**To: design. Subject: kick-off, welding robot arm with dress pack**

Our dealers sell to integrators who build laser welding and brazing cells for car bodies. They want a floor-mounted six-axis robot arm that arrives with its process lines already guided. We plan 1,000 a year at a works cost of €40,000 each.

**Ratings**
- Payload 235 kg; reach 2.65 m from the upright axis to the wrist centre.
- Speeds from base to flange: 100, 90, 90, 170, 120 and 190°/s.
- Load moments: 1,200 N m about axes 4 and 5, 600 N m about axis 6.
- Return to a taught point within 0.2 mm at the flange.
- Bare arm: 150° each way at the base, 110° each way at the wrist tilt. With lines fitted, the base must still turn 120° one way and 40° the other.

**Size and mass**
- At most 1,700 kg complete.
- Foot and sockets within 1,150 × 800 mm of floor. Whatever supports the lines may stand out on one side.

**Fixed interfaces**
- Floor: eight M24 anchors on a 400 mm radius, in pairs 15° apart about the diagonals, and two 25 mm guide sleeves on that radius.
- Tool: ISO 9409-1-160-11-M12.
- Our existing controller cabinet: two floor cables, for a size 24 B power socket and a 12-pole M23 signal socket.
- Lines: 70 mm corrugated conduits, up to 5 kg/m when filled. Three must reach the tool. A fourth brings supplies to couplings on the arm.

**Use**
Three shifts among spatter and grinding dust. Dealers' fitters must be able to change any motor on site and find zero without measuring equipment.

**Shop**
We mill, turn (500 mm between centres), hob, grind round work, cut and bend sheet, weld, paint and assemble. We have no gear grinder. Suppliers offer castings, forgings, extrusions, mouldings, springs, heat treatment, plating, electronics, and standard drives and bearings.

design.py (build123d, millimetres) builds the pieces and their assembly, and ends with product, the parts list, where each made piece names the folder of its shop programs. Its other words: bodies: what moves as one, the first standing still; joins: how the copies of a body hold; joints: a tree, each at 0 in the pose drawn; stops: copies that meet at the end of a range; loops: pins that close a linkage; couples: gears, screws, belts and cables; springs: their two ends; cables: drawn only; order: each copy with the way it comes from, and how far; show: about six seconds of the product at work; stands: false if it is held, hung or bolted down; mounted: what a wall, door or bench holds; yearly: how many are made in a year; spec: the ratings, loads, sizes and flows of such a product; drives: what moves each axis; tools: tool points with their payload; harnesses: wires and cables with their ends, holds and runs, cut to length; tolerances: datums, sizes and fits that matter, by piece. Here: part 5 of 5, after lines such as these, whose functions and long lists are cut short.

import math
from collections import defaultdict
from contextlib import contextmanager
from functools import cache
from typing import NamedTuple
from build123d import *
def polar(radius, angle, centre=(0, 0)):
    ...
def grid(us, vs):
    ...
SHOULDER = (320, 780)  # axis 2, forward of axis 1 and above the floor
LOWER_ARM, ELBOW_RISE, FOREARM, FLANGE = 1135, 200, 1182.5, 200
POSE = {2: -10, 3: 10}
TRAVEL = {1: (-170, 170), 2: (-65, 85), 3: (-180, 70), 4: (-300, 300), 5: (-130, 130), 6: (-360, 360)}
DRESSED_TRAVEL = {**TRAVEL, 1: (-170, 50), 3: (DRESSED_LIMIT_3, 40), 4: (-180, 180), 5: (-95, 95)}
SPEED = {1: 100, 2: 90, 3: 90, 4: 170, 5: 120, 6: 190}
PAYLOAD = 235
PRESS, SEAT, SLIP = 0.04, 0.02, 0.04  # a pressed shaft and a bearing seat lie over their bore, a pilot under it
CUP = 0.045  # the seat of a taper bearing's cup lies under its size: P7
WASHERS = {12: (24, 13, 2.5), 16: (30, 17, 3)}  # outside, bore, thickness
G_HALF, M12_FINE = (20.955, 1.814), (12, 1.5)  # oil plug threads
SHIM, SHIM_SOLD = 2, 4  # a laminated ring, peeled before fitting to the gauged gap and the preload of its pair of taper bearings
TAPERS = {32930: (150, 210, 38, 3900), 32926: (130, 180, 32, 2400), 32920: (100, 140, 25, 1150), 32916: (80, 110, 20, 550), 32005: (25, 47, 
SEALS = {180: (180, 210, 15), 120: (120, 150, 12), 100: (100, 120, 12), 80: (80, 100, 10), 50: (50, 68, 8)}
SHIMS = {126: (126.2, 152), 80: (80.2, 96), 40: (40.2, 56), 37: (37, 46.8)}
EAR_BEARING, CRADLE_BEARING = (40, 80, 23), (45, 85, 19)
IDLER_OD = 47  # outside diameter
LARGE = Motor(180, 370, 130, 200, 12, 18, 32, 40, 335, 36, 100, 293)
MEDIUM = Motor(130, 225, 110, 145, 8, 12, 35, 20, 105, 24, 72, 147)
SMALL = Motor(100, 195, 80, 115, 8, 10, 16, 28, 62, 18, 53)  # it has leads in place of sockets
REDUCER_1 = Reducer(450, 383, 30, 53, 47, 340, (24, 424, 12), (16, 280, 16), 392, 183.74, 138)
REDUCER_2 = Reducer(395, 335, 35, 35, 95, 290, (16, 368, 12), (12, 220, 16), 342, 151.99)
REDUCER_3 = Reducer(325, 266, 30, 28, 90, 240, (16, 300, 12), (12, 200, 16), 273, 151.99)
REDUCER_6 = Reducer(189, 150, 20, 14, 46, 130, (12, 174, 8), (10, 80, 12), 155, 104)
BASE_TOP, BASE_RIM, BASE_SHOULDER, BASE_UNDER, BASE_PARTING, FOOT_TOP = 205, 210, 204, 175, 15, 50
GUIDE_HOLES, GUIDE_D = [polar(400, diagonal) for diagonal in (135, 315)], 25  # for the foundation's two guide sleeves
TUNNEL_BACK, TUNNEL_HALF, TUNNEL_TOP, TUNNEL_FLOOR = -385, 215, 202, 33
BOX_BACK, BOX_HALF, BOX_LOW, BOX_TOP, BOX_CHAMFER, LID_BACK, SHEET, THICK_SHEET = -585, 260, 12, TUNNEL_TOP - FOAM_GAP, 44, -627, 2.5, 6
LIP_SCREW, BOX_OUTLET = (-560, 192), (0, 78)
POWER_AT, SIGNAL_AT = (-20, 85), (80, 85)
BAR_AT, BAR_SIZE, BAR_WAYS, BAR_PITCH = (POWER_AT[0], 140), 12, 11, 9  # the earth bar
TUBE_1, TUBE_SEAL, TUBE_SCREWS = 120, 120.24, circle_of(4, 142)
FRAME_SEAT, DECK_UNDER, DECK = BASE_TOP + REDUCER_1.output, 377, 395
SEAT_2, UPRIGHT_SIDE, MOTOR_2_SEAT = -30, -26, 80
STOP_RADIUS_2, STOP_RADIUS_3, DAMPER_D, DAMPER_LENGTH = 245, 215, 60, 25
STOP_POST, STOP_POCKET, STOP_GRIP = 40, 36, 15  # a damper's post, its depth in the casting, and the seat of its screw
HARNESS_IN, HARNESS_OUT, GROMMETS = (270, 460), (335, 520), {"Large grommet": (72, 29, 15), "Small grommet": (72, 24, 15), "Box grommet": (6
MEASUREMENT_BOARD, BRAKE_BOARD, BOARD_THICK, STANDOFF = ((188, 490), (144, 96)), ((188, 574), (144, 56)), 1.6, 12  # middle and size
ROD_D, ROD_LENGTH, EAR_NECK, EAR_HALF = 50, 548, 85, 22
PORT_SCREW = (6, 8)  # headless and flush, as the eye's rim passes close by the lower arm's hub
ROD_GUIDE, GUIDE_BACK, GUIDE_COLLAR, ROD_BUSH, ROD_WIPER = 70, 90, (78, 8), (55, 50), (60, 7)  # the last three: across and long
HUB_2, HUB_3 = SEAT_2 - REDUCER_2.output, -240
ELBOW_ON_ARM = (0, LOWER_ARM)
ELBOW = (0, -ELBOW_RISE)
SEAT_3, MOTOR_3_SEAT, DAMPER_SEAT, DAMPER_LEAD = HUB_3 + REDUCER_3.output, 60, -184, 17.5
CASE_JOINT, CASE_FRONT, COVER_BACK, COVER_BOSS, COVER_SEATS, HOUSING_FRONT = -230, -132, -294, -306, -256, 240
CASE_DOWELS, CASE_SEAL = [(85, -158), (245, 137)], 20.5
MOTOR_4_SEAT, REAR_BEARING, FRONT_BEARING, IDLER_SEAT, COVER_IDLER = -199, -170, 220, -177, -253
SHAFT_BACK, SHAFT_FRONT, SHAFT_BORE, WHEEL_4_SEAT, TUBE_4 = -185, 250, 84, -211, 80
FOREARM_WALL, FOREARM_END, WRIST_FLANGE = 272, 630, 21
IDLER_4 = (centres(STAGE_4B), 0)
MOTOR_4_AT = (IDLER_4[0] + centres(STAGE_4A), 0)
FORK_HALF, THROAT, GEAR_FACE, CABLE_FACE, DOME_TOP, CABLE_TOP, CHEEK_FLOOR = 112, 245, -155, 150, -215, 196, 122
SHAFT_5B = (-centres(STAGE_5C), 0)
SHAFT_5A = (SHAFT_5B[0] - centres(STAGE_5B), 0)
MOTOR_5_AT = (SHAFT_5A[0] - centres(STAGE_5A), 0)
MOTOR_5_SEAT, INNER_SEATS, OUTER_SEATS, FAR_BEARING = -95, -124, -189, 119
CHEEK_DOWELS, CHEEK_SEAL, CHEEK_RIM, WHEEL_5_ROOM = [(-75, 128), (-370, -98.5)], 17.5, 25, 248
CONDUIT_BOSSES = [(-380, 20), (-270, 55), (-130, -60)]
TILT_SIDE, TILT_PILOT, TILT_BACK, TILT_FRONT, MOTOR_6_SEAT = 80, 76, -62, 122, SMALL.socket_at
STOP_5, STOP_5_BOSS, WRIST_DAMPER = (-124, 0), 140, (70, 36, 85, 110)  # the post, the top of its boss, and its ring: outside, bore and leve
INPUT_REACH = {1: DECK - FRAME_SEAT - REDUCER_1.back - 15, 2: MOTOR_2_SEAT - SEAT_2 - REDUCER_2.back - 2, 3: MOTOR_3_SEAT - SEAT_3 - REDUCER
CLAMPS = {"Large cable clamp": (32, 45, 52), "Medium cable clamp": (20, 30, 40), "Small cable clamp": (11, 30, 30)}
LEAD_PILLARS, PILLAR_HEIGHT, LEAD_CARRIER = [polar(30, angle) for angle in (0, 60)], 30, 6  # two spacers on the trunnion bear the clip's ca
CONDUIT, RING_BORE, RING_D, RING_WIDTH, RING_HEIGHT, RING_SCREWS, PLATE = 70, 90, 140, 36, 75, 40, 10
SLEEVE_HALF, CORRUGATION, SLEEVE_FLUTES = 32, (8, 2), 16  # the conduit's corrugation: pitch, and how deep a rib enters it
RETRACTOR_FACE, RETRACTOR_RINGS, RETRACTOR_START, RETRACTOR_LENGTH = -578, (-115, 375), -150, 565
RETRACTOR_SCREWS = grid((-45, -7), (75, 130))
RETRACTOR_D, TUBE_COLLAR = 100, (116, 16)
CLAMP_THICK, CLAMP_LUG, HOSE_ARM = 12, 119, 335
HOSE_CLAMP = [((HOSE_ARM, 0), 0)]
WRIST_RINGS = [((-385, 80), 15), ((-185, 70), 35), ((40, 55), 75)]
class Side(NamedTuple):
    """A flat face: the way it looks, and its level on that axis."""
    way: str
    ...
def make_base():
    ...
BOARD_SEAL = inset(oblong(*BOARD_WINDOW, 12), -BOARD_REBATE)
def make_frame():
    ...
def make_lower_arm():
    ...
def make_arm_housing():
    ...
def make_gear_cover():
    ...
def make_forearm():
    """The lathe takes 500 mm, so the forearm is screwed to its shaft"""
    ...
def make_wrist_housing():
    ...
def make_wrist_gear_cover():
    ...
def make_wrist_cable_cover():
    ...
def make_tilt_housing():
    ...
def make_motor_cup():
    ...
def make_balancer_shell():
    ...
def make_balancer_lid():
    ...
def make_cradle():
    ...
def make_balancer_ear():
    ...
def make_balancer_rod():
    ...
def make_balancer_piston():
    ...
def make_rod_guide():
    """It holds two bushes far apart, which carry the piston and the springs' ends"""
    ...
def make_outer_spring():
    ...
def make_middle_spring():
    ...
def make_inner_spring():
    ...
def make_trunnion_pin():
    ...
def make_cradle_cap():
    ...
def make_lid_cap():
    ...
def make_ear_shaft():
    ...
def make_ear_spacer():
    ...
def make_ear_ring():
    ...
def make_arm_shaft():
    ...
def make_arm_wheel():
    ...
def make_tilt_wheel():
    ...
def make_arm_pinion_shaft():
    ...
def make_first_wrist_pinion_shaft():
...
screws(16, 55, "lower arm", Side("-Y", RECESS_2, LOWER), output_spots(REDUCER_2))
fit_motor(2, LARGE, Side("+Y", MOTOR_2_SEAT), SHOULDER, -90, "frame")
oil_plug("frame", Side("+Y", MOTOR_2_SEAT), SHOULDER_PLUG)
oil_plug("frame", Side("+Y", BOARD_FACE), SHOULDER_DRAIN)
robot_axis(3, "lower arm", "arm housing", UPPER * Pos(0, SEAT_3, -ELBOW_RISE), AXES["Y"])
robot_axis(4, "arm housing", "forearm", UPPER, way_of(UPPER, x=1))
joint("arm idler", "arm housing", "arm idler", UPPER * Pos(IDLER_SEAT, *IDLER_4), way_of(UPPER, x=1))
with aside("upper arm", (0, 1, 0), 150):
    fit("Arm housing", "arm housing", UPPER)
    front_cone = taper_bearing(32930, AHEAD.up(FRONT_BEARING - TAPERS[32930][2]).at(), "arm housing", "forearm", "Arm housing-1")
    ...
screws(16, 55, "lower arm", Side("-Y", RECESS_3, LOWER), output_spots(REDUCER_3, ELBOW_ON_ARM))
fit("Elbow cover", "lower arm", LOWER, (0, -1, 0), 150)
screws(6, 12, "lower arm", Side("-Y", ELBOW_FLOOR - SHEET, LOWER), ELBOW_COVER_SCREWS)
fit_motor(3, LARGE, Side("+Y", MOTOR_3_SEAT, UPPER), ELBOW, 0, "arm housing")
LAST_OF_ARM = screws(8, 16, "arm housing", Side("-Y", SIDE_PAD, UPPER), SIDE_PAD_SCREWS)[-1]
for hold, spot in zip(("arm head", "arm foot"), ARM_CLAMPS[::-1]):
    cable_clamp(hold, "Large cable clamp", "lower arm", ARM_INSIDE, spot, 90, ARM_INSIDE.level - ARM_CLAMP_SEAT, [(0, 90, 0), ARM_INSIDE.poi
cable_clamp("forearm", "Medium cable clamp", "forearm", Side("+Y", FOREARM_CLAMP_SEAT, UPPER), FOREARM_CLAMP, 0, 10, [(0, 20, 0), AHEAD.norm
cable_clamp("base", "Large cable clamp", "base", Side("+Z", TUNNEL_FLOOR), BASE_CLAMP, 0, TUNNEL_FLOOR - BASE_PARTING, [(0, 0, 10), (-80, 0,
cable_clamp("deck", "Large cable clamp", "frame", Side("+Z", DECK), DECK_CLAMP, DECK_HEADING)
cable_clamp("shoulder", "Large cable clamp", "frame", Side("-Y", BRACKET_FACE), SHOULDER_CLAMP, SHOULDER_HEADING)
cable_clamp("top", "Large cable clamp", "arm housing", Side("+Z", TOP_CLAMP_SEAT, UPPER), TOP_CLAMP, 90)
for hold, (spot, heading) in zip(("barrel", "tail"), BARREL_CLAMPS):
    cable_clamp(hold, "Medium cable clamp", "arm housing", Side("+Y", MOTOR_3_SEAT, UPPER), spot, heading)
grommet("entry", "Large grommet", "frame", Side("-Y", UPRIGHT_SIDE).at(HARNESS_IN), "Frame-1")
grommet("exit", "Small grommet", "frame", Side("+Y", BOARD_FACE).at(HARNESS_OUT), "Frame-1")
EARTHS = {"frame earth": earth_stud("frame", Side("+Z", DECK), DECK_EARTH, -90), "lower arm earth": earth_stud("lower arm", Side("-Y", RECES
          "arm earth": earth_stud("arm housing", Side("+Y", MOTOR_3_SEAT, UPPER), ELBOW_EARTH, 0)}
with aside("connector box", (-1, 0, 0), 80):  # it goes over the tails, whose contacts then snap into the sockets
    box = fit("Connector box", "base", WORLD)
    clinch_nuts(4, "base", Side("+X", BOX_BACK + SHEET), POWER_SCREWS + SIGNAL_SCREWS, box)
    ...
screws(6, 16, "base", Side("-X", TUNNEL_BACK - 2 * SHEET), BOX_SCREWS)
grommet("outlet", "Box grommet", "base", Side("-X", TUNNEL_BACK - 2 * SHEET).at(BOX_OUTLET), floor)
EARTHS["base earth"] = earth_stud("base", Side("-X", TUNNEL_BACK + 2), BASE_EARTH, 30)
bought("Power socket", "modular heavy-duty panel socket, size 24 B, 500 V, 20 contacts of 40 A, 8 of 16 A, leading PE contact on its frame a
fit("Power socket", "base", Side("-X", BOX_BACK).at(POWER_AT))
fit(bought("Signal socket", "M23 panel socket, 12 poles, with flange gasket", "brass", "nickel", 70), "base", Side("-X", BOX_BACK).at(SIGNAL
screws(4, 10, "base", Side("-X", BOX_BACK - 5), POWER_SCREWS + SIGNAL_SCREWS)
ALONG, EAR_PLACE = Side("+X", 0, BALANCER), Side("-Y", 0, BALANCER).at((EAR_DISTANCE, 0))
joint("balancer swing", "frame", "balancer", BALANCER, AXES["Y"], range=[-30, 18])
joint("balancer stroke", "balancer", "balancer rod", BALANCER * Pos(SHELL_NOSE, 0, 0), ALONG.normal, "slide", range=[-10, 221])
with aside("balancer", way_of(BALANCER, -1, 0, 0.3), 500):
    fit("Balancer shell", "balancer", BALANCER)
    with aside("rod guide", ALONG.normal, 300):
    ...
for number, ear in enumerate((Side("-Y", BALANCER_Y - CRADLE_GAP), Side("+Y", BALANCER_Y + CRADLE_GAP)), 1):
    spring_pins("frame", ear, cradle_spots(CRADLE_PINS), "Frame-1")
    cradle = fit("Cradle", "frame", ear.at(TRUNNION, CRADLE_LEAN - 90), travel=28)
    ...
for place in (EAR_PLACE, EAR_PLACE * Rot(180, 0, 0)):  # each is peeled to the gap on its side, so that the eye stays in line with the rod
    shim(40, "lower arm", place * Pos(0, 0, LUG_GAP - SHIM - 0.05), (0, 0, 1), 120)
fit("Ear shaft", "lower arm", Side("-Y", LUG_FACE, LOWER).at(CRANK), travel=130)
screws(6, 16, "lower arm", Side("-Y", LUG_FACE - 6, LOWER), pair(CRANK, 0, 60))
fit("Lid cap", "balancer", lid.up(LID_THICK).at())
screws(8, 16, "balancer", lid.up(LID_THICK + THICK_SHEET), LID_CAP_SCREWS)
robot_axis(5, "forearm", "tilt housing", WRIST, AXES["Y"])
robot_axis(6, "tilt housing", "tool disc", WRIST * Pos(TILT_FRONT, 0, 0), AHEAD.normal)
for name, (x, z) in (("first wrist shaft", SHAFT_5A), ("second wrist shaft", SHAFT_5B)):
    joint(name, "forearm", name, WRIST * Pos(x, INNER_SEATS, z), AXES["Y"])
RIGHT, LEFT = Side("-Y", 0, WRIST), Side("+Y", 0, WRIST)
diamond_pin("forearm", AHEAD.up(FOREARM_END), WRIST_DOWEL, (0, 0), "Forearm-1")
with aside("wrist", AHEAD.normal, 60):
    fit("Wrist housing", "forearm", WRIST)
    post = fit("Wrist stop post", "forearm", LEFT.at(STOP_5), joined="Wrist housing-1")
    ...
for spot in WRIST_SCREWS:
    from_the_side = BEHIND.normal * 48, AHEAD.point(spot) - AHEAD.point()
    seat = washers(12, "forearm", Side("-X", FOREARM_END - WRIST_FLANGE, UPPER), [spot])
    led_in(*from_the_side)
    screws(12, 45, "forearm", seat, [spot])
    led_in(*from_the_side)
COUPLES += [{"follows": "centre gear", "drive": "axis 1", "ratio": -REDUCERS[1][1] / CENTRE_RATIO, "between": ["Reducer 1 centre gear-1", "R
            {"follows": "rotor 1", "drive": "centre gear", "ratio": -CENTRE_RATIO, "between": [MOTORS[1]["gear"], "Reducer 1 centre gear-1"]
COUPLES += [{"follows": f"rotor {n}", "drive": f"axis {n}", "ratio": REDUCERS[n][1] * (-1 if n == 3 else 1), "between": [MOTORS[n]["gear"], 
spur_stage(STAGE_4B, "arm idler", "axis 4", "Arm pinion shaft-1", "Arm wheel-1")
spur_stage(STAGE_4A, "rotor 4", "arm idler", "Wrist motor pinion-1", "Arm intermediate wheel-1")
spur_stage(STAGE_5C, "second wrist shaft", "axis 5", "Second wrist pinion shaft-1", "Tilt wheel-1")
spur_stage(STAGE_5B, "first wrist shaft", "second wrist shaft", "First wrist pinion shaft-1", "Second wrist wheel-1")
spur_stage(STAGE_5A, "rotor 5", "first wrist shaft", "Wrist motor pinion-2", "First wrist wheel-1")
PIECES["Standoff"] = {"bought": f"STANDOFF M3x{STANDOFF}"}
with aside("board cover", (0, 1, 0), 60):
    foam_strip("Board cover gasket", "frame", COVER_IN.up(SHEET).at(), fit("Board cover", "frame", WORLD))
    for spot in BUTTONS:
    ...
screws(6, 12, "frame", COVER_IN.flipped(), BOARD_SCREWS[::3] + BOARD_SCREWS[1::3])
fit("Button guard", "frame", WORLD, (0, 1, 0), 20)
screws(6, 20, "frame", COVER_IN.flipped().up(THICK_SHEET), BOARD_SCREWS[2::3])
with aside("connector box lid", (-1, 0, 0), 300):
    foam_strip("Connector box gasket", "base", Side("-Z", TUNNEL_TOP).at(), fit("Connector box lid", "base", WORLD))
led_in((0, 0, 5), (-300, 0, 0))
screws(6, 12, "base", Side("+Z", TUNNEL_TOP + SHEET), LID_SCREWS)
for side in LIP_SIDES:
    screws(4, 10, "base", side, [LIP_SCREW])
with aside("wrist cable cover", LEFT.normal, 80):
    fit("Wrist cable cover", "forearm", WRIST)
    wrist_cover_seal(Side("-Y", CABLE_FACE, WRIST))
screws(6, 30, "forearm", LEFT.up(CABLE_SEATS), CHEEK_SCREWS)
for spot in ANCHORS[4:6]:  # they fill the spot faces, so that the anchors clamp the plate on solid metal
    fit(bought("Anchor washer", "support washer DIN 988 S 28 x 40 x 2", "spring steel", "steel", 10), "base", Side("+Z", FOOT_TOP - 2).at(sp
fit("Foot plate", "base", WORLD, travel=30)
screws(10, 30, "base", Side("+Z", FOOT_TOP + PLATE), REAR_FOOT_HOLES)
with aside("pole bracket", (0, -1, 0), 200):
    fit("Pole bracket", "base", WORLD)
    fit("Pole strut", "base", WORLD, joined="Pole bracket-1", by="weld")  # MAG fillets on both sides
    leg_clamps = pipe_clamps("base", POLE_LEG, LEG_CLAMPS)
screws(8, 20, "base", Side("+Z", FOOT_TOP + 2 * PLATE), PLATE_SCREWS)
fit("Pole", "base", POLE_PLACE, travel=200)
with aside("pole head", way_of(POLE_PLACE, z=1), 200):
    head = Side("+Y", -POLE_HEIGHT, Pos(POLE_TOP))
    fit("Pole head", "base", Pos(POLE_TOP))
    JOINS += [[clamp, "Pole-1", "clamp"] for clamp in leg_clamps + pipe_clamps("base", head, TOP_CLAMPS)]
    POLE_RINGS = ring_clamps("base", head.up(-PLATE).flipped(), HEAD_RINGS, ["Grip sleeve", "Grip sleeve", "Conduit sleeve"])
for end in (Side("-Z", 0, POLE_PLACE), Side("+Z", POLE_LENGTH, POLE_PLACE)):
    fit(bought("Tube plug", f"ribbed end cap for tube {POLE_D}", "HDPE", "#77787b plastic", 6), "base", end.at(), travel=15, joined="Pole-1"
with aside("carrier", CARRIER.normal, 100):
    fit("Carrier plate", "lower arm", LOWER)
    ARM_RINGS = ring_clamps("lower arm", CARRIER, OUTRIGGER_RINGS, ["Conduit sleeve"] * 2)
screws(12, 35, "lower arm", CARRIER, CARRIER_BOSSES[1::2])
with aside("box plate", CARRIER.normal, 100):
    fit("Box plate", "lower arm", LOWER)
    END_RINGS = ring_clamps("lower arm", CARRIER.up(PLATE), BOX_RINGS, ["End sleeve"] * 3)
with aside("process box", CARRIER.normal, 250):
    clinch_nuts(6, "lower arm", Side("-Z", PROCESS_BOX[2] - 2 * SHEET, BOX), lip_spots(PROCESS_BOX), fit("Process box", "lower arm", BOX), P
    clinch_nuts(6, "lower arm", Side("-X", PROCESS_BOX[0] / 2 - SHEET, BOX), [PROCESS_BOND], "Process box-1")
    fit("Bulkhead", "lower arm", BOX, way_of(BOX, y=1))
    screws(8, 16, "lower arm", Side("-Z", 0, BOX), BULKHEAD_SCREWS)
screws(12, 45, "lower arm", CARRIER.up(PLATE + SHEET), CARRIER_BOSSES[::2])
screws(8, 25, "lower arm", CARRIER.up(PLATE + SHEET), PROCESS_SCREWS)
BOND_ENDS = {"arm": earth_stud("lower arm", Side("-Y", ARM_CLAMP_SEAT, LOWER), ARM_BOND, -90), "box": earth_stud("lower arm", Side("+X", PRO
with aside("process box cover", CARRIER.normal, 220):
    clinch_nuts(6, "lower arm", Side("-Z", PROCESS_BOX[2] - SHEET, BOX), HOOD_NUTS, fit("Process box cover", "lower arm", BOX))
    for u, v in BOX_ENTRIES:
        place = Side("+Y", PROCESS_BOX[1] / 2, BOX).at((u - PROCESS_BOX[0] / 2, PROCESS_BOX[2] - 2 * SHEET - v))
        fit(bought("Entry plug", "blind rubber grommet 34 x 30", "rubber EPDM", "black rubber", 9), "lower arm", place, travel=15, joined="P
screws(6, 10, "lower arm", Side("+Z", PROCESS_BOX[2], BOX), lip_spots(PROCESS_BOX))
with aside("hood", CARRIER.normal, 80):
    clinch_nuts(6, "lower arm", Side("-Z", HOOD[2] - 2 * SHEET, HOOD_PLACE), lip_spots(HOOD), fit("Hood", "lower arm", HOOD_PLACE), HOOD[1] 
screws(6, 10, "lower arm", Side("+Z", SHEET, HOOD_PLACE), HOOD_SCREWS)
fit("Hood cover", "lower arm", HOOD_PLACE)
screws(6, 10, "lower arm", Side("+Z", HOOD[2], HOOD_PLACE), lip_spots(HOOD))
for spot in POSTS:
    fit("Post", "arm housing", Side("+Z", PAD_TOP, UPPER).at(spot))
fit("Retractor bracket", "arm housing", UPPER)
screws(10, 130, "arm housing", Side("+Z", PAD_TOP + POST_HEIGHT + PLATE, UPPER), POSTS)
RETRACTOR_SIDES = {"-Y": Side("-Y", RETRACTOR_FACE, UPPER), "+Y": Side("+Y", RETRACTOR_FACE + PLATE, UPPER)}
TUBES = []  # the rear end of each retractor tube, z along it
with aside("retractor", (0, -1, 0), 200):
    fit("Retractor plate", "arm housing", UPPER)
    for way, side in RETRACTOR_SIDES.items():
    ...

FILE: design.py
screws(8, 20, "arm housing", RETRACTOR_SIDES["+Y"].up(PLATE), RETRACTOR_SCREWS)

with aside("wrist plate", LEFT.normal, 60):
    fit("Wrist plate", "forearm", WRIST)
    HAND_RINGS = ring_clamps("forearm", LEFT.up(CABLE_TOP + PLATE), WRIST_RINGS, ["Grip sleeve"] * 3)
screws(8, 25, "forearm", LEFT.up(CABLE_TOP + PLATE), CONDUIT_BOSSES)
CLAMP_BACK = Side("+X", FLANGE - 2 - CLAMP_THICK, WRIST)
with aside("hose arm", LEFT.normal, 120):
    fit("Flange clamp arm", "tool disc", CLAMP_BACK.at(), joined="Tool disc-1", by="clamp")
    pipe_clamps("tool disc", CLAMP_BACK.up(CLAMP_THICK), HOSE_CLAMP, CLAMP_THICK)
fit("Flange clamp", "tool disc", CLAMP_BACK.at(turn=180), RIGHT.normal, 120, "Tool disc-1", "clamp")
screws(6, 30, "tool disc", RIGHT.up(16), grid((CLAMP_BACK.level + CLAMP_THICK / 2,), (CLAMP_LUG, -CLAMP_LUG)))


# ================================================================ conduits
# They are supplied empty and open at both ends; the user draws in the lines of his process.
# Each end passes right through a gripping sleeve. Three are also gripped by the retractors' collars and slide through the tubes; they are drawn as they lie at rest, fixed in the tubes
def through_ring(body, ring, way=1):
    return [body, point(ring), way_of(ring, x=way)]


def gripped(body, ring, way=1):
    return [[body, point(ring, way * x), way_of(ring, x=way)] for x in (-SLEEVE_HALF, SLEEVE_HALF)]


def through_retractor(tube):
    return [["arm housing", point(tube, z=z), way_of(tube, z=1)] for z in (-20, RETRACTOR_LENGTH + 20)]


def led(body, frame, at, way):
    return [body, point(frame, *at), way_of(frame, *way)]


CONDUITS = [
    [*gripped("base", POLE_RINGS[1]), through_ring("base", POLE_RINGS[2]), led("base", WORLD, (-800, -536, 898), (1, 0, -1.2)), led("frame", WORLD, (-214, -536, 370), (1, 0, 0)), through_ring("lower arm", ARM_RINGS[1]),
     through_ring("lower arm", ARM_RINGS[0]), led("arm housing", UPPER, (-565, -605, -90), (0.2, -0.2, 1)), *through_retractor(TUBES[0]), led("forearm", WRIST, (-378, -480, 236), (1, 0.9, 0.2)),
     led("forearm", WRIST, (15, 120, 290), (0.5, 1, -0.15)), *gripped("forearm", HAND_RINGS[2], -1)],
    [*gripped("base", POLE_RINGS[0]), led("base", WORLD, (-774, -615, 793), (1, -0.15, -0.7)), led("frame", WORLD, (-236, -630, 380), (1, 0, -0.35)), led("frame", WORLD, (170, -590, 350), (1, 0.2, 0.25)),
     *gripped("lower arm", END_RINGS[2]), led("lower arm", END_RINGS[2], (SLEEVE_HALF + 200, 0, 0), (1, 0, 0))],  # straight on into the process box
    [*gripped("lower arm", END_RINGS[0]), led("arm housing", UPPER, (-400, -605, -280), (0, -0.25, 1)), *through_retractor(TUBES[1]), led("forearm", WRIST, (-365, -330, 125), (0.4, 1, 0.35)),
     led("forearm", WRIST, (-270, 100, 190), (0.1, 1, -0.05)), *gripped("forearm", HAND_RINGS[0], -1)],
    [*gripped("lower arm", END_RINGS[1]), led("arm housing", UPPER, (-290, -500, -260), (0, 0, 1)), *through_retractor(TUBES[2]), led("forearm", WRIST, (-275, -300, 40), (0.6, 0.8, 0.6)),
     led("forearm", WRIST, (-135, 80, 195), (0.25, 1, 0)), *gripped("forearm", HAND_RINGS[1], -1)],
]

# ================================================================ motor harness
# All cables are torsion types for 360 degrees a metre each way; axis 4 asks 235 of them. Through axis 1 they lie loose, without a sleeve,
# and sweep a quarter turn round the axis under the tube, so that they wind round each other and the loop swings on the bottom plate.
# Motor 6's own leads are sleeved, and clipped to the trunnion. From there they lie in a coil round axis 5, which opens and closes, so that they bend and are not twisted.
def cable(kind, d, start, end, nets, start_pins, end_pins, colours, amps):
    return {"kind": kind, "d": d, "from": start, "to": end, "cores": [[net, str(a), str(b), colour, 0 if net == "PE" else amps] for net, a, b, colour in zip(nets, start_pins, end_pins, colours)]}


def motor_nets(n):
    """From pin 1 of the power plug: phases, earth, brake and PTC. From pin 1 of the resolver's: excitation, sine and cosine."""
    return ([f"M{n}_U", f"M{n}_V", f"M{n}_W", "PE", f"BRAKE{n}", "0V_BRAKE", f"PTC{n - 1}", f"PTC{n}"],
            [f"{winding}_{pole}" for winding in (f"EXC_{BANKS[n]}", f"SIN{n}", f"COS{n}") for pole in "PN"])


def resolver_pins(n):
    """At the measurement board the two wires of a pair lie opposite each other."""
    return [3 * ((n - 1) % 3) + column + row for column in (1, 2, 3) for row in (0, 11)]


def motor_cables(n):
    """Power from the connector box, the resolver to the measurement board, brake and PTC to the brake release board.
    Screens end on the shells of the round plugs, and by their drain wires on pins 10, 11 and 21 at the measurement board."""
    (section, d, amps), (power, resolver) = POWER_CABLES[n], motor_nets(n)
    return [cable(f"4x{section} screened robot cable 600 V", d, "tails", f"motor {n}", power[:4], range(4 * n - 3, 25), range(1, 5), PHASE_COLOURS, amps),
            cable(RESOLVER_CABLE, 5, f"resolvers {BANKS[n]}", f"resolver {n}", resolver, resolver_pins(n), range(1, 7), CORE_COLOURS, 0.03),
            cable("4x0.34 robot cable 600 V", 5, "brakes", f"motor {n}", power[4:], (n, n + 12, n + 6, n + 18), range(5, 9), CORE_COLOURS, 0.7)]


def motor_tails(n):
    """Where its jacket ends in the connector box, the phases go on to the socket and the earth core to the bar."""
    (section, _, amps), ends = POWER_CABLES[n], [f"power.{3 * n - k}" for k in (2, 1, 0)] + [f"bar.{n}"]
    return [[net, f"tails.{pin}", end, f"{section} mm2 flex 600 V {colour}", amps * (net != "PE")] for pin, (net, end, colour) in enumerate(zip(motor_nets(n)[0], ends, PHASE_COLOURS), 4 * n - 3)]


def motor_ends(n):
    """The power plug has four contacts for 630 V and four for brake and PTC, and a gland insert with a hole for each of its two cables."""
    motor, more = MOTORS[n], {4: {"exit": [0.8, 0, 0.6]}, 5: {"after": "@wrist"}}.get(n, {})
    return {f"motor {n}": {"on": motor["housing"], "by": "M40 8" if n < 4 else "M23 8", "at": motor["sockets"][0], "out": motor["out"], **more},
            f"resolver {n}": {"on": motor["housing"], "by": "M12 8", "at": motor["sockets"][1], "out": motor["out"], **more}}


def wrist_plugs(way, mate):
    """Motor 6 is plugged in under the wrist's cable cover, where the two pairs lie on the lid of motor 5."""
    return {end: {"on": MOTORS[5]["housing"], "by": by, "at": point(WRIST, *at), "out": way_of(WRIST, x=way), "after": "@wrist", "mates": f"{mate}.{end}"} for end, (by, at) in WRIST_COUPLINGS.items()}


def free(frame, at, along):
    return {"at": point(frame, *at), "along": way_of(frame, *along)}


def sleeved(*via):
    return {"via": list(via), "cover": "sleeve"}


POWER_CABLES = {1: (2.5, 10, 10), 2: (6, 13, 16), 3: (4, 11.5, 13), 4: (1.5, 8.5, 7), 5: (1.5, 8.5, 7), 6: (0.75, 7, 4)}  # mm2, across, amps
CORE_COLOURS, PHASE_COLOURS = ["white", "brown", "green", "yellow", "grey", "pink"], ["black", "brown", "grey", "green-yellow"]
BRAKE_NETS = ["24V_BRAKE", "0V_BRAKE", "RELEASE", "PTC0", "PTC6"]
RESOLVER_CABLE = "6x0.14 screened robot cable, twisted pairs"
BANKS = dict(zip(TRAVEL, "AAABBB"))  # three resolvers share an amplifier and a plug
WRIST_COUPLINGS = {"motor 6": ("M17 8", (-348, 139, 14)), "resolver 6": ("M8 6", (-348, 134, 34))}
BRANCHES = {  # where a motor's cables leave the trunk, and the free lengths to its two plugs
    1: ("motor fork", 475, 480), 2: ("motor fork", 265, 230), 3: ("elbow fork", 420, 370), 4: ("elbow fork", 305, 270), 5: ("wrist fork", 84, 135),
    6: ("wrist fork", 255, 275, point(WRIST, -480, 50, 35), point(WRIST, -440, 125, 25))}
HARNESS = {
    "name": "Motor harness",
    "after": LAST_OF_ARM,
    "ends": {
        "power": {"on": "Power socket-1", "after": "Power socket-1", "fitted_in_place": True, "by": "heavy-duty 28", "at": [BOX_BACK + 14, *POWER_AT], "out": [1, 0, 0], "row": [0, 1, 0], "amps": 40, "mm2": 6},
        "signal": {"on": "Signal socket-1", "after": "Signal socket-1", "fitted_in_place": True, "by": "M23 12", "at": [BOX_BACK + 14, *SIGNAL_AT], "out": [1, 0, 0]},
        "bar": {"on": "Earth bar-1", "after": "@connector box", "by": "ferrule", "at": [BOX_BACK + SHEET + BAR_SIZE, *BAR_AT], "out": [1, 0, 0], "row": [0, -1, 0], "pitch": BAR_PITCH},
        "tails": {"by": "strip", "at": [TUNNEL_BACK - 30, *BOX_OUTLET], "along": [-1, 0, 0]},
        **EARTHS,
        "bus": {"board": "Measurement board-1", "ref": "J1"},
        "resolvers A": {"board": "Measurement board-1", "ref": "J2", "keyed": "labels, and the lengths of their branches"},
        "resolvers B": {"board": "Measurement board-1", "ref": "J3", "keyed": "labels, and the lengths of their branches"},
        "brake supply": {"board": "Brake release board-1", "ref": "J1"},
        "brakes": {"board": "Brake release board-1", "ref": "J2"},
        **{name: end for n in range(1, 6) for name, end in motor_ends(n).items()},
        **wrist_plugs(-1, "Motor 6 leads")},
    "holds": {
        **HOLDS,
        "frame fork": free(WORLD, (35, -190, 440), (0, -1, 0)),
        "board fork": free(WORLD, (HARNESS_IN[0] + 1.5, 2.5, HARNESS_IN[1] + 1.5), (0.15, 1, 0.15)),
        "motor fork": free(WORLD, (HARNESS_OUT[0], 215, HARNESS_OUT[1] - 12), (0, 1, -0.3)),
        "elbow fork": free(UPPER, (200, 165, 50), (0, 0.2, -1)),
        "wrist fork": free(WRIST, (-560, -22, 0), (1, 0.7, 0))},
    "runs": [
        ["power", 105, "tails", 26, "outlet"], ["tails", 175, "bar"], ["bar", 240, "base earth"], ["signal", 138, "tails"],
        ["frame fork", 135, "frame earth"], ["arm foot", 455, point(LOWER, 105, -260, 190), "lower arm earth"], ["elbow fork", 335, "arm earth"],
        ["outlet", 41, "base", 1250, [-220, -70, 50], [-90, -230, 35], [50, -220, 35], [60, -80, 70], [10, 0, 200], [0, 0, 370], "deck", 55, "frame fork"],
        sleeved("frame fork", 420, [120, -250, 440], [240, -170, 450], "entry", 21, "board fork"),
        *[sleeved("board fork", length, end) for end, length in (("bus", 194), ("resolvers A", 222), ("resolvers B", 189), ("brake supply", 213), ("brakes", 243))],
        sleeved("board fork", 174, "exit", 73, "motor fork"),
        sleeved("frame fork", 340, [30, -290, 440], [80, -368, 465], "shoulder", 735, point(LOWER, -70, -375, -80), point(LOWER, 40, -290, 110), point(LOWER, 88, -325, 250), "arm foot", 241, "arm head",
                1170, point(LOWER, 50, -345, 950), point(UPPER, 60, -345, -120), point(UPPER, 190, -230, 130), "top", 260, point(UPPER, 200, 110, 140), "elbow fork"),
        sleeved("elbow fork", 460, point(UPPER, 190, 110, -220), "barrel", 325, point(UPPER, -70, 90, -335), "tail", 1270, point(UPPER, -350, 60, -130), point(UPPER, -320, 0, 0), point(UPPER, 300), "forearm", 66, "wrist fork"),
        *[run for n, (fork, power, resolver, *via) in BRANCHES.items() for run in (sleeved(fork, power, *via, f"motor {n}"), [fork, resolver, *via, f"resolver {n}"])]],
    "wires": [
        *[each for n in TRAVEL for each in motor_tails(n)],
        *[[net, f"tails.{25 + k}", f"power.{21 + k}", f"1 mm2 flex {colour}", 4.5] for k, (net, colour) in enumerate(zip(BRAKE_NETS, CORE_COLOURS))],
        ["PE", "bar.7", "power.PE", "6 mm2 flex green-yellow"],
        *[["PE", f"bar.{way}", f"{end}.1", "4 mm2 flex green-yellow"] for way, end in enumerate(EARTHS, 8)]],
    "cables": [
        cable("6x0.34 screened robot cable, twisted pairs", 6, "signal", "bus", ["+24V", "GND", "TX_P", "TX_N", "RX_P", "RX_N"], range(1, 7), range(1, 7), CORE_COLOURS, 0.3),
        cable("5x1 robot cable", 7.5, "tails", "brake supply", BRAKE_NETS, range(25, 30), range(1, 6), CORE_COLOURS, 4.5),
        *[each for n in TRAVEL for each in motor_cables(n)]],
}
LEADS = [(f"0.75 mm2 flex 600 V {colour}", 4 * (colour != "green-yellow")) for colour in PHASE_COLOURS] + [(f"AWG22 flex 600 V {colour}", 0.7) for colour in ("red", "blue", "white", "orange")]
LEAD_COIL = [(x, 168 - angle / 25, z) for angle in range(45, 451, 45) for x, z in [polar(min(75 + angle / 25, 81), angle)]]  # a turn and a quarter, the last under the first
WRIST_LEADS = {
    "name": "Motor 6 leads",
    "after": "Clip spacer-1",
    "ends": {"outlet": {"on": MOTORS[6]["housing"], "by": "lead", "at": MOTORS[6]["sockets"][0], "out": MOTORS[6]["out"]}, **wrist_plugs(1, "Motor harness")},
    "holds": {"clip": CLIP_HOLD, "cheek": CHEEK_HOLD},
    "runs": [sleeved("outlet", 192, point(WRIST, 2, 118, -11), point(WRIST, 19, 155, -27), "clip", 800, *[point(WRIST, *at) for at in LEAD_COIL], "cheek", 115, "motor 6"), ["cheek", 134, "resolver 6"]],
    "wires": [[net, f"outlet.{pin}", f"motor 6.{pin}", *lead] for pin, (net, lead) in enumerate(zip(motor_nets(6)[0], LEADS), 1)],
    "cables": [cable(RESOLVER_CABLE, 5, "outlet", "resolver 6", motor_nets(6)[1], range(9, 15), range(1, 7), CORE_COLOURS, 0.03)],
}
PROCESS_BOX_BOND = {"name": "Process box bond", "after": "@process box", "ends": BOND_ENDS, "runs": [["arm", 155, "box"]], "wires": [["PE", "arm.1", "box.1", "10 mm2 flex green-yellow"]]}


def placed(name, shape):
    return [place * shape for place in PLACES[name]]


if __name__ == "__main__":
    assembly = Compound(children=[
        *placed("Frame", make_frame()),  # Frame
        *placed("Shaft seal 120", make_shaft_seal(*SEALS[120])),  # Shaft seal 120
        *placed("Reducer 1 case", make_reducer_case(REDUCER_1)),  # Reducer 1 case
        *placed("Reducer 1 carrier", make_reducer_carrier(REDUCER_1)),  # Reducer 1 carrier
        *placed("Reducer 1 centre gear", make_centre_gear()),  # Reducer 1 centre gear
        *placed("O ring 392", make_o_ring(392)),  # O ring 392
        *placed("O ring 184", make_o_ring(183.74)),  # O ring 184
        *placed("Screw M12x50", make_screw(12, 50)),  # Screw M12x50
        *placed("Stop pin", make_stop_pin()),  # Stop pin
        *placed("Screw M8x30 with thread lock", make_screw(8, 30)),  # Screw M8x30 with thread lock
        *placed("Base", make_base()),  # Base
        *placed("Screw M16x55", make_screw(16, 55)),  # Screw M16x55
        *placed("O ring 120", make_o_ring(120.24)),  # O ring 120
        *placed("Base protection tube", make_base_protection_tube()),  # Base protection tube
        *placed("Bottom plate", make_bottom_plate()),  # Bottom plate
        *placed("Screw M6x16 with thread lock", make_screw(6, 16)),  # Screw M6x16 with thread lock
        *placed("Large cable clamp", make_cable_clamp(*CLAMPS["Large cable clamp"])),  # Large cable clamp
        *placed("Large cable block", make_cable_clamp(*CLAMPS["Large cable clamp"], nuts=True)),  # Large cable block
        *placed("Screw M8x30", make_screw(8, 30)),  # Screw M8x30
        *placed("Large motor housing", make_motor_housing(LARGE)),  # Large motor housing
        *placed("Large motor stator", make_motor_stator(LARGE)),  # Large motor stator
        *placed("Large motor brake", make_motor_brake(LARGE)),  # Large motor brake
        *placed("Large motor resolver", make_motor_resolver(LARGE)),  # Large motor resolver
        *placed("Large motor rotor", make_motor_rotor(LARGE)),  # Large motor rotor
        *placed("Reducer 1 input gear", make_input_gear(LARGE, REDUCER_1, INPUT_REACH[1])),  # Reducer 1 input gear
        *placed("O ring 135", make_o_ring(135)),  # O ring 135
        *placed("Screw M12x35 with thread lock", make_screw(12, 35)),  # Screw M12x35 with thread lock
        *placed("Oil plug", make_plug(G_HALF)),  # Oil plug
        *placed("Connector box", make_connector_box()),  # Connector box
        *placed("Connector box floor", make_connector_box_floor()),  # Connector box floor
        *placed("Box grommet", make_grommet(*GROMMETS["Box grommet"])),  # Box grommet
        *placed("Clinch nut M4", make_clinch_nut(4)),  # Clinch nut M4
        *placed("Clinch nut M6", make_clinch_nut(6)),  # Clinch nut M6
        *placed("Screw M6x12 with thread lock", make_screw(6, 12)),  # Screw M6x12 with thread lock
        *placed("Power socket", make_power_socket()),  # Power socket
        *placed("Signal socket", make_signal_socket()),  # Signal socket
        *placed("Screw M4x10 with thread lock", make_screw(4, 10)),  # Screw M4x10 with thread lock
        *placed("Earth stud", make_earth_stud()),  # Earth stud
        *placed("Earth bar", make_earth_bar()),  # Earth bar
        *placed("Screw M6x75", make_screw(6, 75)),  # Screw M6x75
        *placed("Harness bracket", make_harness_bracket()),  # Harness bracket
        *placed("Screw M8x16 with thread lock", make_screw(8, 16)),  # Screw M8x16 with thread lock
        *placed("Large grommet", make_grommet(*GROMMETS["Large grommet"])),  # Large grommet
        *placed("Small grommet", make_grommet(*GROMMETS["Small grommet"])),  # Small grommet
        *placed("Reducer 2 case", make_reducer_case(REDUCER_2)),  # Reducer 2 case
        *placed("Reducer 2 carrier", make_reducer_carrier(REDUCER_2)),  # Reducer 2 carrier
        *placed("O ring 342", make_o_ring(342)),  # O ring 342
        *placed("O ring 152", make_o_ring(151.99)),  # O ring 152
        *placed("Screw M12x55", make_screw(12, 55)),  # Screw M12x55
        *placed("Stop post", make_stop_post()),  # Stop post
        *placed("Damper", make_ring(DAMPER_D, STOP_POST, 0, DAMPER_LENGTH)),  # Damper
        *placed("Screw M12x70", make_screw(12, 70)),  # Screw M12x70
        *placed("Lower arm", make_lower_arm()),  # Lower arm
        *placed("Screw M8x25", make_screw(8, 25)),  # Screw M8x25
        *placed("Reducer 2 input gear", make_input_gear(LARGE, REDUCER_2, INPUT_REACH[2])),  # Reducer 2 input gear
        *placed("Arm housing", make_arm_housing()),  # Arm housing
        *placed("Bearing 32930 outer ring", make_taper_cup(*TAPERS[32930][:3])),  # Bearing 32930 outer ring
        *placed("Bearing 32930 inner ring", make_taper_cone(*TAPERS[32930][:3])),  # Bearing 32930 inner ring
        *placed("Shaft seal 180", make_shaft_seal(*SEALS[180])),  # Shaft seal 180
        *placed("Arm shaft", make_arm_shaft()),  # Arm shaft
        *placed("Bearing 32926 outer ring", make_taper_cup(*TAPERS[32926][:3])),  # Bearing 32926 outer ring
        *placed("Bearing 32926 inner ring", make_taper_cone(*TAPERS[32926][:3])),  # Bearing 32926 inner ring
        *placed("Bearing 32005 outer ring", make_idler_outer_ring()),  # Bearing 32005 outer ring
        *placed("Bearing 32005 inner ring", make_idler_inner_ring()),  # Bearing 32005 inner ring
        *placed("Shim 126", make_ring(*SHIMS[126][::-1], 0, SHIM)),  # Shim 126
        *placed("Arm wheel", make_arm_wheel()),  # Arm wheel
        *placed("Screw M10x45", make_screw(10, 45)),  # Screw M10x45
        *placed("Arm protection tube", make_arm_protection_tube()),  # Arm protection tube
        *placed("Arm pinion shaft", make_arm_pinion_shaft()),  # Arm pinion shaft
        *placed("Key", make_key()),  # Key
        *placed("Arm intermediate wheel", make_arm_intermediate_wheel()),  # Arm intermediate wheel
        *placed("Medium motor housing", make_motor_housing(MEDIUM)),  # Medium motor housing
        *placed("Medium motor stator", make_motor_stator(MEDIUM)),  # Medium motor stator
        *placed("Medium motor brake", make_motor_brake(MEDIUM)),  # Medium motor brake
        *placed("Medium motor resolver", make_motor_resolver(MEDIUM)),  # Medium motor resolver
        *placed("Medium motor rotor", make_motor_rotor(MEDIUM)),  # Medium motor rotor
        *placed("O ring 115", make_o_ring(115)),  # O ring 115
        *placed("Screw M8x25 with thread lock", make_screw(8, 25)),  # Screw M8x25 with thread lock
        *placed("Dowel pin", make_pin(8, 0, 20, 0.8)),  # Dowel pin
        *placed("Diamond pin", make_diamond_pin()),  # Diamond pin
        *placed("Gear cover", make_gear_cover()),  # Gear cover
        *placed("Gear cover seal", make_gear_cover_seal()),  # Gear cover seal
        *placed("Shim 37", make_ring(*SHIMS[37][::-1], 0, SHIM)),  # Shim 37
        *placed("Shaft seal 80", make_shaft_seal(*SEALS[80])),  # Shaft seal 80
        *placed("Screw M8x45", make_screw(8, 45)),  # Screw M8x45
        *placed("Forearm", make_forearm()),  # Forearm
        *placed("Screw M12x40", make_screw(12, 40)),  # Screw M12x40
        *placed("Medium cable clamp", make_cable_clamp(*CLAMPS["Medium cable clamp"])),  # Medium cable clamp
        *placed("Medium cable block", make_cable_clamp(*CLAMPS["Medium cable clamp"], nuts=True)),  # Medium cable block
        *placed("Screw M6x35", make_screw(6, 35)),  # Screw M6x35
        *placed("Reducer 3 case", make_reducer_case(REDUCER_3)),  # Reducer 3 case
        *placed("Reducer 3 carrier", make_reducer_carrier(REDUCER_3)),  # Reducer 3 carrier
        *placed("O ring 273", make_o_ring(273)),  # O ring 273
        *placed("Elbow cover", make_elbow_cover()),  # Elbow cover
        *placed("Reducer 3 input gear", make_input_gear(LARGE, REDUCER_3, INPUT_REACH[3])),  # Reducer 3 input gear
        *placed("Screw M6x55", make_screw(6, 55)),  # Screw M6x55
        *placed("Wrist housing", make_wrist_housing()),  # Wrist housing
        *placed("Wrist stop post", make_wrist_stop_post()),  # Wrist stop post
        *placed("Washer M12", make_ring(*WASHERS[12][:2], 0, WASHERS[12][2])),  # Washer M12
        *placed("Wrist damper", make_ring(*WRIST_DAMPER)),  # Wrist damper
        *placed("Tilt housing", make_tilt_housing()),  # Tilt housing
        *placed("Reducer 6 case", make_reducer_case(REDUCER_6)),  # Reducer 6 case
        *placed("Reducer 6 carrier", make_reducer_carrier(REDUCER_6)),  # Reducer 6 carrier
        *placed("O ring 155", make_o_ring(155)),  # O ring 155
        *placed("O ring 104", make_o_ring(104)),  # O ring 104
        *placed("Screw M8x35", make_screw(8, 35)),  # Screw M8x35
        *placed("Small motor housing", make_motor_housing(SMALL)),  # Small motor housing
        *placed("Small motor stator", make_motor_stator(SMALL)),  # Small motor stator
        *placed("Small motor brake", make_motor_brake(SMALL)),  # Small motor brake
        *placed("Small motor resolver", make_motor_resolver(SMALL)),  # Small motor resolver
        *placed("Small motor rotor", make_motor_rotor(SMALL)),  # Small motor rotor
        *placed("Reducer 6 input gear", make_input_gear(SMALL, REDUCER_6, INPUT_REACH[6])),  # Reducer 6 input gear
        *placed("O ring 85", make_o_ring(85)),  # O ring 85
        *placed("Screw M8x20 with thread lock", make_screw(8, 20)),  # Screw M8x20 with thread lock
        *placed("Motor cup", make_motor_cup()),  # Motor cup
        *placed("Screw M6x20", make_screw(6, 20)),  # Screw M6x20
        *placed("Wrist oil plug", make_plug(M12_FINE)),  # Wrist oil plug
        *placed("Tool disc", make_tool_disc()),  # Tool disc
        *placed("Screw M12x30 with thread lock", make_screw(12, 30)),  # Screw M12x30 with thread lock
        *placed("Screw M10x30", make_screw(10, 30)),  # Screw M10x30
        *placed("Shaft seal 100", make_shaft_seal(*SEALS[100])),  # Shaft seal 100
        *placed("Bearing 32920 outer ring", make_taper_cup(*TAPERS[32920][:3])),  # Bearing 32920 outer ring
        *placed("Bearing 32920 inner ring", make_taper_cone(*TAPERS[32920][:3])),  # Bearing 32920 inner ring
        *placed("Tilt wheel", make_tilt_wheel()),  # Tilt wheel
        *placed("Screw M12x80 with thread lock", make_screw(12, 80)),  # Screw M12x80 with thread lock
        *placed("Bearing 32916 outer ring", make_taper_cup(*TAPERS[32916][:3])),  # Bearing 32916 outer ring
        *placed("Bearing 32916 inner ring", make_taper_cone(*TAPERS[32916][:3])),  # Bearing 32916 inner ring
        *placed("Shim 80", make_ring(*SHIMS[80][::-1], 0, SHIM)),  # Shim 80
        *placed("Tilt trunnion", make_tilt_trunnion()),  # Tilt trunnion
        *placed("Screw M8x65", make_screw(8, 65)),  # Screw M8x65
        *placed("Wrist motor pinion", make_wrist_motor_pinion()),  # Wrist motor pinion
        *placed("First wrist pinion shaft", make_first_wrist_pinion_shaft()),  # First wrist pinion shaft
        *placed("First wrist wheel", make_first_wrist_wheel()),  # First wrist wheel

        *placed("Second wrist pinion shaft", make_second_wrist_pinion_shaft()),  # Second wrist pinion shaft
        *placed("Second wrist wheel", make_second_wrist_wheel()),  # Second wrist wheel
        *placed("Wrist gear cover", make_wrist_gear_cover()),  # Wrist gear cover
        *placed("Wrist cover seal", make_wrist_cover_seal()),  # Wrist cover seal
        *placed("Screw M6x30", make_screw(6, 30)),  # Screw M6x30
        *placed("Screw M6x50", make_screw(6, 50)),  # Screw M6x50
        *placed("Small cable clamp", make_cable_clamp(*CLAMPS["Small cable clamp"])),  # Small cable clamp
        *placed("Clip spacer", make_ring(12, 6.4, 0, PILLAR_HEIGHT)),  # Clip spacer
        *placed("Lead carrier", make_lead_carrier()),  # Lead carrier
        *placed("Screw M6x8 with thread lock", make_screw(6, 8)),  # Screw M6x8 with thread lock
        *placed("Lead clip", make_lead_clip()),  # Lead clip
        *placed("Balancer shell", make_balancer_shell()),  # Balancer shell
        *placed("Rod guide", make_rod_guide()),  # Rod guide
        *placed("Rod bush", make_ring(ROD_BUSH[0] + PRESS, ROD_D + 0.08, 0, ROD_BUSH[1])),  # Rod bush
        *placed("Rod wiper", make_rod_wiper()),  # Rod wiper
        *placed("Trunnion pin", make_trunnion_pin()),  # Trunnion pin
        *placed("Outer spring", make_outer_spring()),  # Outer spring
        *placed("Middle spring", make_middle_spring()),  # Middle spring
        *placed("Inner spring", make_inner_spring()),  # Inner spring
        *placed("Balancer rod", make_balancer_rod()),  # Balancer rod
        *placed("Balancer piston", make_balancer_piston()),  # Balancer piston
        *placed("Screw M20x55 with thread lock", make_screw(20, 55)),  # Screw M20x55 with thread lock
        *placed("Rod stud", make_pin(20, -55, 0, 0.6)),  # Rod stud
        *placed("Balancer ear", make_balancer_ear()),  # Balancer ear
        *placed("Ear bearing outer ring", make_bearing_ring(*EAR_BEARING, True)),  # Ear bearing outer ring
        *placed("Ear bearing inner ring", make_bearing_ring(*EAR_BEARING, False)),  # Ear bearing inner ring
        *placed("Grease plug with thread lock", make_headless_screw(*PORT_SCREW)),  # Grease plug with thread lock
        *placed("Ear ring", make_ear_ring()),  # Ear ring
        *placed("Shaft seal 50", make_shaft_seal(*SEALS[50])),  # Shaft seal 50
        *placed("Ear spacer", make_ear_spacer()),  # Ear spacer
        *placed("Shim 40", make_ring(*SHIMS[40][::-1], 0, SHIM)),  # Shim 40
        *placed("Balancer lid", make_balancer_lid()),  # Balancer lid
        *placed("Spring pin", make_spring_pin()),  # Spring pin
        *placed("Cradle", make_cradle()),  # Cradle
        *placed("Washer M16", make_ring(*WASHERS[16][:2], 0, WASHERS[16][2])),  # Washer M16
        *placed("Screw M16x60", make_screw(16, 60)),  # Screw M16x60
        *placed("Cradle bearing outer ring", make_bearing_ring(*CRADLE_BEARING, True)),  # Cradle bearing outer ring
        *placed("Cradle bearing inner ring", make_bearing_ring(*CRADLE_BEARING, False)),  # Cradle bearing inner ring
        *placed("Cradle circlip", make_circlip()),  # Cradle circlip
        *placed("Cradle cap", make_cradle_cap()),  # Cradle cap
        *placed("Ear shaft", make_ear_shaft()),  # Ear shaft
        *placed("Lid cap", make_lid_cap()),  # Lid cap
        *placed("Board cover", make_board_cover()),  # Board cover
        *placed("Board cover gasket", make_foam_strip(BOARD_SEAL)),  # Board cover gasket
        *placed("Button guard", make_button_guard()),  # Button guard
        *placed("Button cap", make_button_cap()),  # Button cap
        *placed("Standoff", make_ring(4.2, 3, 0, STANDOFF)),  # Standoff
        *placed("Measurement board", make_measurement_board()),  # Measurement board
        *placed("Screw M3x6 with thread lock", make_screw(3, 6)),  # Screw M3x6 with thread lock
        *placed("Brake release board", make_brake_release_board()),  # Brake release board
        *placed("Connector box lid", make_connector_box_lid()),  # Connector box lid
        *placed("Connector box gasket", make_foam_strip(BOX_RIM)),  # Connector box gasket
        *placed("Wrist cable cover", make_wrist_cable_cover()),  # Wrist cable cover
        *placed("Anchor washer", make_ring(40, 28, 0, 2)),  # Anchor washer
        *placed("Foot plate", make_foot_plate()),  # Foot plate
        *placed("Pole bracket", make_pole_bracket()),  # Pole bracket
        *placed("Pole strut", make_pole_strut()),  # Pole strut
        *placed("Pipe clamp", make_pipe_clamp()),  # Pipe clamp
        *placed("Pole", make_pole()),  # Pole
        *placed("Pole head", make_pole_head()),  # Pole head
        *placed("Conduit ring", make_ring_clamp(RING_BORE)),  # Conduit ring
        *placed("Conduit sleeve", make_conduit_sleeve()),  # Conduit sleeve
        *placed("Tube plug", make_tube_plug()),  # Tube plug
        *placed("Carrier plate", make_carrier_plate()),  # Carrier plate
        *placed("Box plate", make_box_plate()),  # Box plate
        *placed("End sleeve", make_end_sleeve()),  # End sleeve
        *placed("Grip sleeve", make_end_sleeve()),  # Grip sleeve
        *placed("End ring", make_ring_clamp(RING_BORE)),  # End ring
        *placed("Process box", make_process_box()),  # Process box
        *placed("Bulkhead", make_bulkhead()),  # Bulkhead
        *placed("Screw M12x45", make_screw(12, 45)),  # Screw M12x45
        *placed("Process box cover", make_process_box_cover()),  # Process box cover
        *placed("Entry plug", make_entry_plug()),  # Entry plug
        *placed("Screw M6x10 with thread lock", make_screw(6, 10)),  # Screw M6x10 with thread lock
        *placed("Hood", make_hood()),  # Hood
        *placed("Hood cover", make_hood_cover()),  # Hood cover
        *placed("Post", make_post()),  # Post
        *placed("Retractor bracket", make_retractor_bracket()),  # Retractor bracket
        *placed("Screw M10x130", make_screw(10, 130)),  # Screw M10x130
        *placed("Retractor plate", make_retractor_plate()),  # Retractor plate
        *placed("Tube ring", make_ring_clamp(RETRACTOR_D)),  # Tube ring
        *placed("Tube collar", make_ring(TUBE_COLLAR[0], RETRACTOR_D, 0, TUBE_COLLAR[1])),  # Tube collar
        *placed("Retractor tube", make_retractor_tube()),  # Retractor tube
        *placed("Retractor bush", make_retractor_bush()),  # Retractor bush
        *placed("Retractor nose", make_retractor_bush()),  # Retractor nose
        *placed("Conduit collar", make_conduit_collar()),  # Conduit collar
        *placed("Retractor spring", make_retractor_spring()),  # Retractor spring
        *placed("Wrist plate", make_wrist_plate()),  # Wrist plate
        *placed("Flange clamp arm", make_flange_clamp_arm()),  # Flange clamp arm
        *placed("Flange clamp", make_flange_clamp()),  # Flange clamp
    ])

TORQUES = {1: (3100, 7800), 2: (7000, 17500), 3: (4900, 12250), 4: (1410, 2800), 5: (1500, 2800), 6: (690, 1900)}  # the lesser of motor and gearing


def seats(datums, *bores, position=0.1):
    """A piece's datum faces, and its seats: each a point on its axis, its diameter, and its own position zone if it has one."""
    return {"general": "ISO 2768-mK", "datums": [list(datum) for datum in datums], "features": [{"at": list(at), "d": d, "size": "H7", "position": own[0] if own else position, "ra": 1.6} for at, d, *own in bores]}


IDLER_FIT, GEAR_CENTRES, MOTOR_CENTRES = IDLER_OD - CUP, 0.05, 0.08
TOLERANCES = {
    "Base": seats([(160, 0, BASE_TOP), (REDUCER_1.carrier / 2, 0, BASE_TOP + 2)], ((0, 0, BASE_TOP + 2), REDUCER_1.carrier), ((0, 0, BASE_TOP - 15), TUBE_1), *[((*spot, FOOT_TOP / 2), GUIDE_D) for spot in GUIDE_HOLES]),
    "Frame": seats([(230, 0, FRAME_SEAT), (REDUCER_1.pilot / 2, 0, FRAME_SEAT + 10)], ((0, 0, FRAME_SEAT + 10), REDUCER_1.pilot), (Side("-Y", SEAT_2 + 10).point(SHOULDER), REDUCER_2.pilot)),
    "Lower arm": seats([(0, HUB_2, 3 - REDUCER_2.carrier / 2), (0, HUB_2 + 3, -REDUCER_2.carrier / 2)], ((0, HUB_2 + 3, 0), REDUCER_2.carrier), (Side("+Y", HUB_3 + 3).point(ELBOW_ON_ARM), REDUCER_3.carrier),
                       position=0.2),
    "Arm housing": seats([(CASE_JOINT, *polar(172, 160)), (REAR_BEARING + 15, 0, (180 - CUP) / 2)], ((REAR_BEARING + 15, 0, 0), 180 - CUP), ((FRONT_BEARING - 20, 0, 0), 210 - CUP), ((IDLER_SEAT + 8, *IDLER_4), IDLER_FIT),
                         ((MOTOR_4_SEAT - 4, *MOTOR_4_AT), MEDIUM.pilot, MOTOR_CENTRES), (Side("-Y", SEAT_3 + 10).point(ELBOW), REDUCER_3.pilot, 0.1), position=GEAR_CENTRES),
    "Gear cover": seats([(CASE_JOINT, *polar(172, 160)), (CASE_JOINT - 7, *CASE_DOWELS[0])], ((COVER_IDLER - 8, *IDLER_4), IDLER_FIT), position=GEAR_CENTRES),
    "Forearm": seats([(SHAFT_FRONT, 0, 87), (SHAFT_FRONT - 3, 0, 90)], ((SHAFT_FRONT - 3, 0, 0), 180), ((FOREARM_END - 3, 0, 0), 170)),
    "Wrist housing": seats([(135, GEAR_FACE, 0), (70, INNER_SEATS + 12, 0)], ((0, INNER_SEATS + 12, 0), 140 - CUP), ((0, FAR_BEARING - 10, 0), 110 - CUP),
                           *[((x, INNER_SEATS + 8, z), IDLER_FIT) for x, z in (SHAFT_5A, SHAFT_5B)], (Side("+Y", MOTOR_5_SEAT - 4).point(MOTOR_5_AT), MEDIUM.pilot, MOTOR_CENTRES), position=GEAR_CENTRES),
    "Tilt housing": seats([(0, -TILT_PILOT, 0), (0, -TILT_PILOT - 2, 48)], ((0, -TILT_PILOT - 2, 0), 96), ((0, TILT_PILOT + 2, 0), 76), ((TILT_FRONT - 8, 0, 0), REDUCER_6.pilot), ((MOTOR_6_SEAT + 4, 0, 0), SMALL.pilot),
                          position=GEAR_CENTRES),
    "Wrist gear cover": seats([(135, GEAR_FACE, 0), Side("+Y", GEAR_FACE - 7).point(CHEEK_DOWELS[0])], *[((x, OUTER_SEATS - 8, z), IDLER_FIT) for x, z in (SHAFT_5A, SHAFT_5B)], position=GEAR_CENTRES),
    "Tool disc": seats([(0, 60, FLANGE)], ((0, 0, FLANGE - 10), 100)),
}

product = {
    "name": "Six-axis industrial welding robot arm with dress pack",
    "yearly": 1000,
    "pieces": PIECES,
    "bodies": dict(BODIES),
    "joins": JOINS,
    "joints": JOINTS,
    "stops": STOPS,
    "loops": [{"between": ["balancer rod", "lower arm"], "at": point(EAR_PLACE), "axis": [0, 1, 0]}],
    "couples": COUPLES,
    "springs": COILS,
    "harnesses": [HARNESS, WRIST_LEADS, PROCESS_BOX_BOND],
    # The controller stands in its own cabinet, with the six inverters, the contactors and the stop circuit that cuts them.
    # Motor power: 3 x 400 V from each inverter, by the 40 A contacts of the power socket. Rated and peak: 10 and 25 A to motor 1 (4 x 2.5), 16 and 40 A to 2 (4 x 6), 13 and 33 A to 3 (4 x 4),
    # each by a 70 A plug; 7 and 14 A to 4 and 5 (4 x 1.5, 28 A plugs); 4 and 11 A to 6 (4 x 0.75).
    # Brakes: 24 V, 4.5 A from the controller, fused there at 5 A, by the power socket (5 x 1) to the brake release board; 0.7 A to each brake (4 x 0.34), which closes without power.
    # PTCs: in the brakes' cables, chained on the brake release board, and back to the controller's thermistor input.
    # Earth: the socket's leading PE contact bonds its housing, and feeds the bar in the connector box. From there a core goes to each motor, which bonds its casting by the bare flange,
    # and a wire each to a stud on the base, the frame, the lower arm and the arm housing. The process box is bonded to the lower arm.
    # Measuring: 24 V, 0.3 A and RS-422 by the signal socket (6 x 0.34) to the measurement board; its 12 V bridges give each resolver 5 V, 30 mA (6 x 0.14).
    # With the controller off, a 9 V lithium block on that board pulses the resolvers, so that their turns are still counted.
    "cables": [{"d": CONDUIT, "finish": "black rubber", "through": through} for through in CONDUITS],
    "drives": [{"joint": f"axis {n}", "by": [MOTORS[n]["stator"], MOTORS[n]["rotor"]], "rated": rated, "peak": peak, "speed": SPEED[n], "brake": True,
                "dressed_limits": [end - POSE.get(n, 0) for end in DRESSED_TRAVEL[n]]} for n, (rated, peak) in TORQUES.items()],
    "tools": [{"on": "Tool disc-1", "at": point(WRIST, FLANGE), "payload_kg": PAYLOAD}],
    "order": ORDER[0],
    "tolerances": TOLERANCES,
    "show": [
        {"move": {"axis 1": -25, "axis 2": 40, "axis 3": -12, "axis 5": 62, "axis 6": -180}, "seconds": 1.6},
        {"move": {"axis 1": 10, "axis 4": 35, "axis 5": 70, "axis 6": 0}, "seconds": 1.6, "steady": True},
        {"move": {"axis 1": 15, "axis 2": 22, "axis 3": 15, "axis 4": -35, "axis 5": 55, "axis 6": 190}, "seconds": 1.4, "steady": True},
        {"move": {f"axis {n}": 0 for n in TRAVEL}, "seconds": 1.6}],
    "stands": False,
    "mounted": ["Base-1"],
    "spec": {"grams": 1390000, "mates": [["Tool disc-1", "PCD 160"]]},
}
